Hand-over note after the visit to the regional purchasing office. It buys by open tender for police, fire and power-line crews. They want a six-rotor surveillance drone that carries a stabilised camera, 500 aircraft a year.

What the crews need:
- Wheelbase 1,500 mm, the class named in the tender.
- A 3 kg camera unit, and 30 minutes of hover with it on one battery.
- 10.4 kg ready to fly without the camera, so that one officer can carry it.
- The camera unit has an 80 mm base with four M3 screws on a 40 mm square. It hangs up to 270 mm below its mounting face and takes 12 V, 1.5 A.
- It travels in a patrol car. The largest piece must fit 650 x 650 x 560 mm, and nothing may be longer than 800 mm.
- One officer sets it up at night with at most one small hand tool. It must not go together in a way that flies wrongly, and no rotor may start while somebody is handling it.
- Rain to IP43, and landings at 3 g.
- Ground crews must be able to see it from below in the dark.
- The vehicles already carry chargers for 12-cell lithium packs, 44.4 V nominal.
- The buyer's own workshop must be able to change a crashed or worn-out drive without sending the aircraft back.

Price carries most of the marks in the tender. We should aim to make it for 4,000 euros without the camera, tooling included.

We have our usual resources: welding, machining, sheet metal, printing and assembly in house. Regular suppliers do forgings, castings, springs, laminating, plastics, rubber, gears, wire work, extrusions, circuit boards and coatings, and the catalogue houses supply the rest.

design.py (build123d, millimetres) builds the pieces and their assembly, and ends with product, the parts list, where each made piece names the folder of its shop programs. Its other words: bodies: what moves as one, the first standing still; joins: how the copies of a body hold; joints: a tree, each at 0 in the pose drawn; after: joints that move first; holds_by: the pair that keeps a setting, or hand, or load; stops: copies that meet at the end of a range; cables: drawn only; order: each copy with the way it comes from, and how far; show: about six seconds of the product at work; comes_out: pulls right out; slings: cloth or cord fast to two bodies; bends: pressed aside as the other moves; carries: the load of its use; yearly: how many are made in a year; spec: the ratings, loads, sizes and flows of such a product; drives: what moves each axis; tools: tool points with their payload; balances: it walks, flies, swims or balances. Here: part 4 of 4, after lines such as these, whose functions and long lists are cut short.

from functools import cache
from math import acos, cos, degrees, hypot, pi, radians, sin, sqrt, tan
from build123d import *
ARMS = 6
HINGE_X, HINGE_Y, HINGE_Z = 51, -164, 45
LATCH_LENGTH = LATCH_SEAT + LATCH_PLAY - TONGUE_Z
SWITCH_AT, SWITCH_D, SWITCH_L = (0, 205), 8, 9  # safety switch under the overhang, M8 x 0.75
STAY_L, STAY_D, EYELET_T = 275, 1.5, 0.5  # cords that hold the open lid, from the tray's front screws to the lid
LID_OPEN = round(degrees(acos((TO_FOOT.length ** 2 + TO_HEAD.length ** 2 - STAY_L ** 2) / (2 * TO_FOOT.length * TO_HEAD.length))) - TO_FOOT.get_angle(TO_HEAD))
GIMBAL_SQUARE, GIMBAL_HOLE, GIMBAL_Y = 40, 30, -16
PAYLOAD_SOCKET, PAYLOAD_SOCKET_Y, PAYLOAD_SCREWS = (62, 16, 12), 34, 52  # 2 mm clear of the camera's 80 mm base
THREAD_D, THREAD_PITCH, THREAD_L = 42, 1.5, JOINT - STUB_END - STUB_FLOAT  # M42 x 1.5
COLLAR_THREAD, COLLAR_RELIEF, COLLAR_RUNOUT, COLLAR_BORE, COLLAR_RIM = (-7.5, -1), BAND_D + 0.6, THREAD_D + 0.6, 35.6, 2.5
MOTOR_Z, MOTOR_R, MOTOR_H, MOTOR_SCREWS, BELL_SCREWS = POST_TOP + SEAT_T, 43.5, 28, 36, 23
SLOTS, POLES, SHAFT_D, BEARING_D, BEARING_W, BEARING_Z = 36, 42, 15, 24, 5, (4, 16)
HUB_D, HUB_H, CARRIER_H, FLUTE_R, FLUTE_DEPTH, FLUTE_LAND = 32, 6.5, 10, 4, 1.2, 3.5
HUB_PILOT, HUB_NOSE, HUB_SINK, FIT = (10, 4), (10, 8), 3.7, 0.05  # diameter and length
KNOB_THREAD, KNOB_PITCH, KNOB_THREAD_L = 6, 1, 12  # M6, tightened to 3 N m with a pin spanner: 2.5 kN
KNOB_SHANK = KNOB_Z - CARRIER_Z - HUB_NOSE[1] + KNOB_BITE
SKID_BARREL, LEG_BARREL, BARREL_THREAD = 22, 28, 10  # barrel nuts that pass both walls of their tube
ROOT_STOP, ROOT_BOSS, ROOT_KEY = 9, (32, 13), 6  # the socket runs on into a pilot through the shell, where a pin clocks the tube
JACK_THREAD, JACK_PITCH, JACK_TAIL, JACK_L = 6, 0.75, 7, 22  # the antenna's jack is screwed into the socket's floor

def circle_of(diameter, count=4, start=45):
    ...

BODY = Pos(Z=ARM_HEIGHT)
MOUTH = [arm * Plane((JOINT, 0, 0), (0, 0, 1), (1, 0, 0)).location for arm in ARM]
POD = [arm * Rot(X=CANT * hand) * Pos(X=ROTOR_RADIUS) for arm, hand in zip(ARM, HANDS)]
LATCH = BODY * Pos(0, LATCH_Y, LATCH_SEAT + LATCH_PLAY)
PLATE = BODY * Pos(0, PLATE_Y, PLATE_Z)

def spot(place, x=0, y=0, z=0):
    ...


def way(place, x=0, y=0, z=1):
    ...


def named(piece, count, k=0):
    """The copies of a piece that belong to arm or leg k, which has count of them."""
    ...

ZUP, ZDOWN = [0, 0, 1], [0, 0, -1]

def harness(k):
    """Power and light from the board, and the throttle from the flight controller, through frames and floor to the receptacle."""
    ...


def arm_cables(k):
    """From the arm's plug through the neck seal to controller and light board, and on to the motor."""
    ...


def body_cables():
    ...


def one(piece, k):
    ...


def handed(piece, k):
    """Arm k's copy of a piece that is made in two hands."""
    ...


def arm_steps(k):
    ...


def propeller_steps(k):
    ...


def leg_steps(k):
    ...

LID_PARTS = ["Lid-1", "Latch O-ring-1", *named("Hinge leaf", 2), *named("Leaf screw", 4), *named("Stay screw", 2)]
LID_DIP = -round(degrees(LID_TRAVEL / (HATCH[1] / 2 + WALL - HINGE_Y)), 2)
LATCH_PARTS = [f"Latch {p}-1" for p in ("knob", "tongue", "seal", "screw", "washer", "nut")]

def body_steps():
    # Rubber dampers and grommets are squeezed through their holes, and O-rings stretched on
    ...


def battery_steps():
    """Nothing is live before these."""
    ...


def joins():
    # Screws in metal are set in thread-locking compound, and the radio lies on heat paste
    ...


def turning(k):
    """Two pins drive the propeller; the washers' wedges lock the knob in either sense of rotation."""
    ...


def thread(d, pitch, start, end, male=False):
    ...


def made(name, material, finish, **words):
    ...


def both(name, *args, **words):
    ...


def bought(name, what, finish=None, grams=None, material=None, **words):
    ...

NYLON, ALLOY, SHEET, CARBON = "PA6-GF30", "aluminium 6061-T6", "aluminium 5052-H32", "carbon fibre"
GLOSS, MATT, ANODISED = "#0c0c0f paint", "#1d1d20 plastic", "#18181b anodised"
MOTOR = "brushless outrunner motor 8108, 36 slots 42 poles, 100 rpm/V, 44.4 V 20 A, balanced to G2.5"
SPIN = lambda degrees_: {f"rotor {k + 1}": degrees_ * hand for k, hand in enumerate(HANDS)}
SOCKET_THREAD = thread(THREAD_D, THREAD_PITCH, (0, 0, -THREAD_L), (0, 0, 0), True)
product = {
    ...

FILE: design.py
    "pieces": {
        **made("Lower shell", NYLON, GLOSS), **made("Upper shell", NYLON, GLOSS), **made("Lid", "ASA", "#ececee plastic"), **made("Lid gasket", "foam", "black foam"),
        **made("Hinge block", ALLOY, ANODISED), **made("Hinge leaf", ALLOY, ANODISED), **made("Latch knob", NYLON, MATT), **made("Latch tongue", "stainless steel 304", "stainless steel"),
        **made("Receiver base", "ASA", MATT), **made("Receiver cap", "ASA", MATT), **made("Frame", ALLOY, "aluminium"),
        **made("Floor", SHEET, "aluminium"), **made("Tail floor", SHEET, "aluminium"), **made("Battery tray", SHEET, "#1d1d20 paint"),
        **made("Battery mat", "silicone", "black rubber"), **made("Power board", "FR4", "green"), **made("Heat sink", "aluminium 6063-T6", "aluminium"),
        **made("Hanger", ALLOY, ANODISED), **made("Hanger strip", ALLOY, "aluminium"), **made("Payload plate", ALLOY, ANODISED),
        **made("Leg root", ALLOY, ANODISED, threads=[thread(JACK_THREAD, JACK_PITCH, (0, 0, ROOT_STOP), (0, 0, ROOT_BOSS[1]))]), **made("Backing plate", ALLOY, "aluminium"),
        **made("Tee half", NYLON, MATT), **made("Skid cap", "rubber EPDM", "black rubber"), **made("Antenna holder", "PA12", MATT),
        **both("Arm socket", ALLOY, ANODISED, threads=[SOCKET_THREAD]), **both("Side socket", ALLOY, ANODISED, threads=[SOCKET_THREAD]), **made("Stub band", ALLOY, ANODISED), **both("Arm spigot", ALLOY, "aluminium"),
        **made("Collar", "aluminium A380", "#242427 paint", threads=[thread(THREAD_D, THREAD_PITCH, (0, 0, COLLAR_THREAD[0]), (0, 0, COLLAR_THREAD[1]))]),
        **made("Pod bottom", NYLON, GLOSS), **made("Pod top", NYLON, GLOSS), **made("Light board", "FR4", "white"), **made("Lens", "PC", "#e6e6ea plastic"),
        **made("Neck seal", "silicone", "black rubber"), **made("Motor seat", ALLOY, "aluminium"), **made("Rain disc", "phenolic laminate", MATT),
        **both("Propeller hub", ALLOY, ANODISED, threads=[thread(KNOB_THREAD, KNOB_PITCH, (0, 0, -HUB_PILOT[1]), (0, 0, HUB_H + HUB_NOSE[1]))]), **both("Propeller carrier", ALLOY, ANODISED),
        **made("Clamp plate", "stainless steel 304", "blackened steel"),
        **made("Propeller knob", "stainless steel 303", "blackened steel", threads=[thread(KNOB_THREAD, KNOB_PITCH, (0, 0, -KNOB_SHANK), (0, 0, KNOB_THREAD_L - KNOB_SHANK), True)]),
        **bought("Lock washer", "wedge-lock washer pair DIN 25201, 6.5 x 10.8 x 1.8, hardened and zinc-flake coated", "#2a2a2c paint", 0.7, "alloy steel 42CrMo4"),
        **bought("Washer keeper", "push-on nylon retaining washer for M6, 7.7 x 0.5", "black plastic", 0.02, "PA6"),
        **bought("Propeller CCW", "carbon-epoxy propeller 28 x 9.2 inch, balanced to 3 g mm, anticlockwise", "#141417 plastic", 87, CARBON),
        **bought("Propeller CW", "carbon-epoxy propeller 28 x 9.2 inch, balanced to 3 g mm, clockwise", "#141417 plastic", 87, CARBON),
        **bought("Arm tube", "woven carbon tube 35 x 33, cut and drilled", GLOSS, 57, CARBON), **bought("Leg tube", "woven carbon tube 25 x 22, cut and drilled", "#232326 paint", 68, CARBON),
        **bought("Skid", "woven carbon tube 18 x 15, cut and drilled", "#2b2b2f paint", 68, CARBON),
        **bought("Motor base", MOTOR, ANODISED, 36, "aluminium", threads=[thread(4, 0.7, (x, y, 0), (x, y, 5)) for x, y in circle_of(MOTOR_SCREWS, 4, 0)]),
        **bought("Motor stator", MOTOR, "copper", 105, "copper"),
        **bought("Motor bell", MOTOR, ANODISED, 82, "aluminium", threads=[thread(3, 0.5, (x, y, MOTOR_H), (x, y, MOTOR_H - 6)) for x, y in circle_of(BELL_SCREWS)] + [thread(8, 0.75, (0, 0, BEARING_Z[0]), (0, 0, 14))]),
        **bought("Shaft retainer", MOTOR, "aluminium", 2, "aluminium", threads=[thread(8, 0.75, (0, 0, 0), (0, 0, 7), True)]),
        **bought("Bearing outer ring", "BEARING 6802"), **bought("Bearing inner ring", "BEARING 6802"),
        **bought("Speed controller", "brushless speed controller, 12 cells, 40 A, its motor current limited to 20 A, potted in a finned case", "#20242c paint", 48, "aluminium"),
        **bought("Lead plug", "XT30 (2+2) plug, 2 x 30 A and 2 signal contacts", "#d9a520 plastic", 3, "PA6"), **bought("Phase plug", "MR30 plug, 3 x 30 A", "#d9a520 plastic", 2, "PA6"),
        **bought("Post sleeve", "knurled compression limiter 3.2 x 4.5 x 2.5", "brass", 0.2, "brass"),
        **bought("Spigot rivet", "sealed blind rivet 3 x 6", "stainless steel", 0.5, "stainless steel 304", set=True), **bought("Pod rivet", "sealed blind rivet 3 x 6.5", "stainless steel", 0.5, "stainless steel 304", set=True),
        **bought("Arm receptacle", "circular connector insert, socket, 2 x 40 A and 4 signal contacts", "#d9a520 plastic", 11, "PA6"),
        **bought("Arm plug", "circular connector insert, pin, 2 x 40 A and 4 signal contacts", "#d9a520 plastic", 11, "PA6"),
        **bought("Battery", "lithium polymer battery 44.4 V 17 Ah 15C with protection board and thermistor", "#2f4a78 plastic", 3900, "PVC"),
        **bought("Battery strap", "hook-and-loop strap 20 x 500", "black fabric", 8, "fabric", flexible=True),
        **bought("Battery socket", "anti-spark panel socket 150 A, keyed, shrouded pins, with Hall current sensor", "#e0b020 plastic", 28, "PA6"),
        **bought("Battery plug", "anti-spark plug 150 A, keyed, sunk contacts", "#e0b020 plastic", 22, "PA6"),
        **bought("Safety switch", "sealed momentary push button 8 mm, 5 V, safety switch", "red plastic", 3, "PA6", threads=[thread(SWITCH_D, 0.75, (0, 0, 0), (0, 0, SWITCH_L), True)]),
        **bought("Switch nut", "panel nut M8 x 0.75", "brass", 0.6, "brass", threads=[thread(SWITCH_D, 0.75, (0, 0, 0), (0, 0, 2))]),
        **bought("Flight controller", "flight controller 5 V 3 W with inertial sensors, barometer, buzzer, safety input and six latching outputs", "#d9681e plastic", 62, "ABS"),
        **bought("Radio", "video and control radio 12 V 8 W", "aluminium", 95, "aluminium"),
        **bought("Satellite receiver", "satellite receiver and compass module 5 V 0.3 W, with a port for the safety switch", "#c9b9a0 plastic", 20, "ABS"),
        **bought("Antenna", "blade antenna 2.4 GHz", MATT, 14, "ABS"),
        **bought("Antenna jack", "snap-on coaxial bulkhead jack 50 ohm, M6 x 0.75, sealed, long barrel", "brass", 5, "brass", threads=[thread(JACK_THREAD, JACK_PITCH, (0, 0, 0), (0, 0, JACK_TAIL), True)]),
        **bought("Antenna plug", "snap-on coaxial plug 50 ohm, with a grip sleeve", "brass", 2.5, "brass"),
        **bought("Payload socket", "payload socket, 12 V 1.5 A, video and data", MATT, 15, "PA6", threads=[thread(3, 0.5, (s * PAYLOAD_SCREWS / 2, 0, 0), (s * PAYLOAD_SCREWS / 2, 0, -7)) for s in (-1, 1)]),
        **bought("Damper", "gimbal damper ball 17 mm", "black rubber", 2, "silicone"), **bought("Soft pad", "FOOT 10x3"),
        **bought("Floor grommet", "split rubber grommet 14 x 1.5", "black rubber", 0.6, "rubber"), **bought("Belly grommet", "rubber grommet 14 x 2 for two 3 mm leads", "black rubber", 0.6, "rubber"),
        **bought("Frame grommet", "rubber grommet 20 x 2", "black rubber", 1, "rubber"), **bought("Lead grommet", "split rubber sleeve grommet 6 x 8", "black rubber", 0.1, "rubber"),
        **bought("Receiver grommet", "split rubber sealing grommet 10 x 9 for a 3.5 mm lead", "black rubber", 0.9, "rubber"),
        **bought("Drain plug", "rubber drain and breather grommet 8 x 2 with a wick, IP44", "black rubber", 0.5, "rubber"),
        **bought("Lid stay", f"braided polyester cord {STAY_D} mm, {STAY_L} between its two crimped eyelets, 500 N", "black fabric", 2, "fabric", flexible=True),
        **bought("Latch washer", "large washer ISO 7093, 3.2 x 9 x 0.8", "stainless steel", 0.4, "stainless steel 304"),
        **bought("Skid barrel nut", "barrel nut M3 x 22, 4 mm shank", "stainless steel", 1.8, "stainless steel 304", threads=[thread(3, 0.5, (0, 0, -SKID_BARREL), (0, 0, BARREL_THREAD - SKID_BARREL))]),
        **bought("Leg barrel nut", "barrel nut M3 x 28, 4 mm shank", "stainless steel", 2.4, "stainless steel 304", threads=[thread(3, 0.5, (0, 0, -LEG_BARREL), (0, 0, BARREL_THREAD - LEG_BARREL))]),
        **{name: {"bought": what, "finish": "stainless steel"} for what, names in {
            "ISO4762 M2.5x6": ["Hinge screw"], "ISO4762 M2.5x10": ["Receptacle screw"], "ISO4762 M3x10": ["Hub screw"], "ISO4762 M3x12": ["Propeller screw", "Root clamp screw"], "ISO4026 M3x4": ["Plug screw"],
            "ISO7380 M3x6": ["Floor screw", "Post screw", "Board screw", "Seat screw"], "ISO7380 M3x8": ["Radio screw", "Payload socket screw", "Controller screw", "Skid screw", "Leg screw"],
            "ISO7380 M3x10": ["Hanger screw"], "ISO4762 M3x40": ["Latch screw"], "ISO7380 M4x8": ["Motor screw", "Frame screw"], "ISO7380 M4x12": ["Root screw"],
            "TAPPING 2.2x6.5": ["Receiver screw", "Leaf screw", "Stay screw", "Light screw", "Lens screw"], "TAPPING 2.9x13": ["Pinch screw"],
            "ISO2338 2x20": ["Hinge pin"], "ISO2338 3x4": ["Code pin"], "ISO2338 3x6": ["Key pin", "Root pin"], "ISO2338 3x16": ["Drive pin"], "ISO10511 M3": ["Latch nut"],
        }.items() for name in names},

        **bought("Board insert", "INSERT M3x4"), **bought("Post insert", "INSERT M3x6"), **bought("Clinch nut", "CLINCH M3"), **bought("Gimbal nut", "CLINCH M3"),
        **bought("Latch O-ring", "ORING 8x1.5"),
        **bought("Latch seal", "NYLON M3", "black plastic"), **bought("Spigot O-ring", "ORING 32x2"), **bought("Collar O-ring", "ORING 35x1.5"),
    },
    "bodies": {
        "frame": ["Lower shell-1"],  # with the arms, which pull out once their collars are off
        "lid": LID_PARTS,
        "latch": LATCH_PARTS,
        **{f"rotor {k + 1}": turning(k) for k in range(ARMS)},
        **{f"collar {k + 1}": [one("Collar", k), one("Collar O-ring", k)] for k in range(ARMS)},
    },
    "joins": joins(),
    "joints": [
        *[{"name": f"rotor {k + 1}", "type": "hinge", "on": "frame", "moves": f"rotor {k + 1}", "at": spot(POD[k], z=MOTOR_Z + MOTOR_H / 2), "axis": way(POD[k])} for k in range(ARMS)],
        *[{"name": f"collar {k + 1}", "type": "screw", "on": "frame", "moves": f"collar {k + 1}", "at": spot(MOUTH[k], z=-4), "axis": way(MOUTH[k]), "pitch": THREAD_PITCH,
           "range": [0, -360 * COLLAR_THREAD[0] / THREAD_PITCH], "comes_out": True, "holds_by": [one("Collar O-ring", k), one("Arm tube", k)]} for k in range(ARMS)],
        {"name": "lid", "type": "hinge", "on": "frame", "moves": "lid", "at": spot(BODY, 0, HINGE_Y, HINGE_Z), "axis": [1, 0, 0], "range": [LID_DIP, LID_OPEN], "after": {"latch": 90}, "holds_by": "hand"},  # open, it leans on its stays
        {"name": "latch", "type": "hinge", "on": "lid", "moves": "latch", "at": spot(LATCH, z=-LATCH_LENGTH / 2), "axis": ZUP, "range": [0, 90], "after": {"lid": LID_DIP}, "holds_by": ["Latch O-ring-1", "Latch knob-1"]},
    ],
    "stops": [{"joint": "lid", "at": LID_DIP, "between": ["Lid-1", "Upper shell-1"]},
              {"joint": "latch", "at": 0, "between": ["Latch tongue-1", "Upper shell-1"]}, {"joint": "latch", "at": 90, "between": ["Latch tongue-1", "Lid-1"]},
              *[{"joint": f"collar {k + 1}", "at": 0, "between": [one("Collar", k), handed("Arm spigot", k)]} for k in range(ARMS)]],
    "bends": [["Lid gasket-1", "Lid-1"]],
    "slings": [[c, "frame", "lid"] for c in named("Lid stay", 2)],
    "drives": [{"joint": f"rotor {k + 1}", "by": [one("Motor stator", k), one("Motor bell", k)], "rated": 1.4, "peak": 1.9, "speed": 18600, "brake": False} for k in range(ARMS)],
    # The arms' bending modes (19 to 28 Hz) lie under hover (30 to 34 Hz); motors and propellers are balanced, so that they pass them quietly
    "tools": [{"on": "Payload plate-1", "at": spot(PLATE, y=GIMBAL_Y), "payload_kg": 3}],
    "balances": True,  # it flies
    "carries": [{"on": ["Payload plate-1"], "newtons": 30}],
    # Rails
    #   44.4 V (50.4 V full): battery, anti-spark plug, current sensor, two 8 AWG leads, power board; 28 A in hover, 100 A at full thrust
    #   5 V A and 5 V B, 1 A each: two converters on the power board, each behind its own fuse and with its own lead to the flight controller
    #   12 V radio, 0.7 A: a fused converter that feeds nothing else
    #   12 V payload, 2 A: a fourth fused converter, with a further fuse for the payload socket and one for each light
    # Loads
    #   each motor: three blue leads and a plug from its 40 A speed controller, which limits it to 20 A (1.9 N m, 3100 rpm, 57 N); no brake or encoder, the windings sense the rotor
    #   each speed controller: a 30 A fuse, a keyed outlet, and red and black 14 AWG through the arm's connector to its plug; throttle on the white pair, from its own plug on the flight controller
    #   each light board: 12 V on the yellow pair
    #   flight controller: white leads from the pack's voltage divider and current sensor, and data to the radio
    #   tail box: a grey six-core lead (5 V, ground, two data lines, safety switch and its return), through two plugs on the power board to the flight controller
    #   radio: a coaxial lead from each antenna, by way of the jack in the leg's root, and a video lead to the payload socket
    # Stop: the flight controller powers up with all six throttles cut. A long press on the momentary safety switch starts a countdown of 20 s,
    #   which the buzzer sounds, and only its end frees them; another press cuts them. They are cut again after each landing, or when no start follows within 30 s. In the air the switch is ignored,
    #   and only the pilot's stop command cuts them. The battery plug cuts every rail
    "cables": [lead for k in range(ARMS) for lead in harness(k) + arm_cables(k)] + body_cables(),
    "order": body_steps() + [step for steps, count in ((leg_steps, 2), (arm_steps, ARMS), (propeller_steps, ARMS)) for k in range(count) for step in steps(k)] + battery_steps(),
    "show": [
        {"move": {"lid": LID_DIP}, "seconds": 0.1}, {"move": {"latch": 90}, "seconds": 0.3}, {"move": {"lid": 100}, "seconds": 0.8},
        {"move": {"lid": LID_DIP}, "seconds": 0.7}, {"move": {"latch": 0}, "seconds": 0.3}, {"move": {"lid": 0}, "seconds": 0.1},
        {"light": True, "seconds": 0.3}, {"move": SPIN(360), "seconds": 1, "steady": True}, {"move": SPIN(2880), "seconds": 3, "steady": True},
    ],
    "spec": {
        "grams": 10400,
        "volts": 44.4, "watts": 1250, "run_hours": 0.5,
        "ip": 43,  # of hull and arms; the pods are open for cooling, with varnished windings, potted controllers and vents that drain
        "loads": [{"on": one("Motor seat", k), "newtons": 55, "way": way(POD[k]), "at": spot(POD[k], z=MOTOR_Z)} for k in range(2)],  # full thrust
    },
}
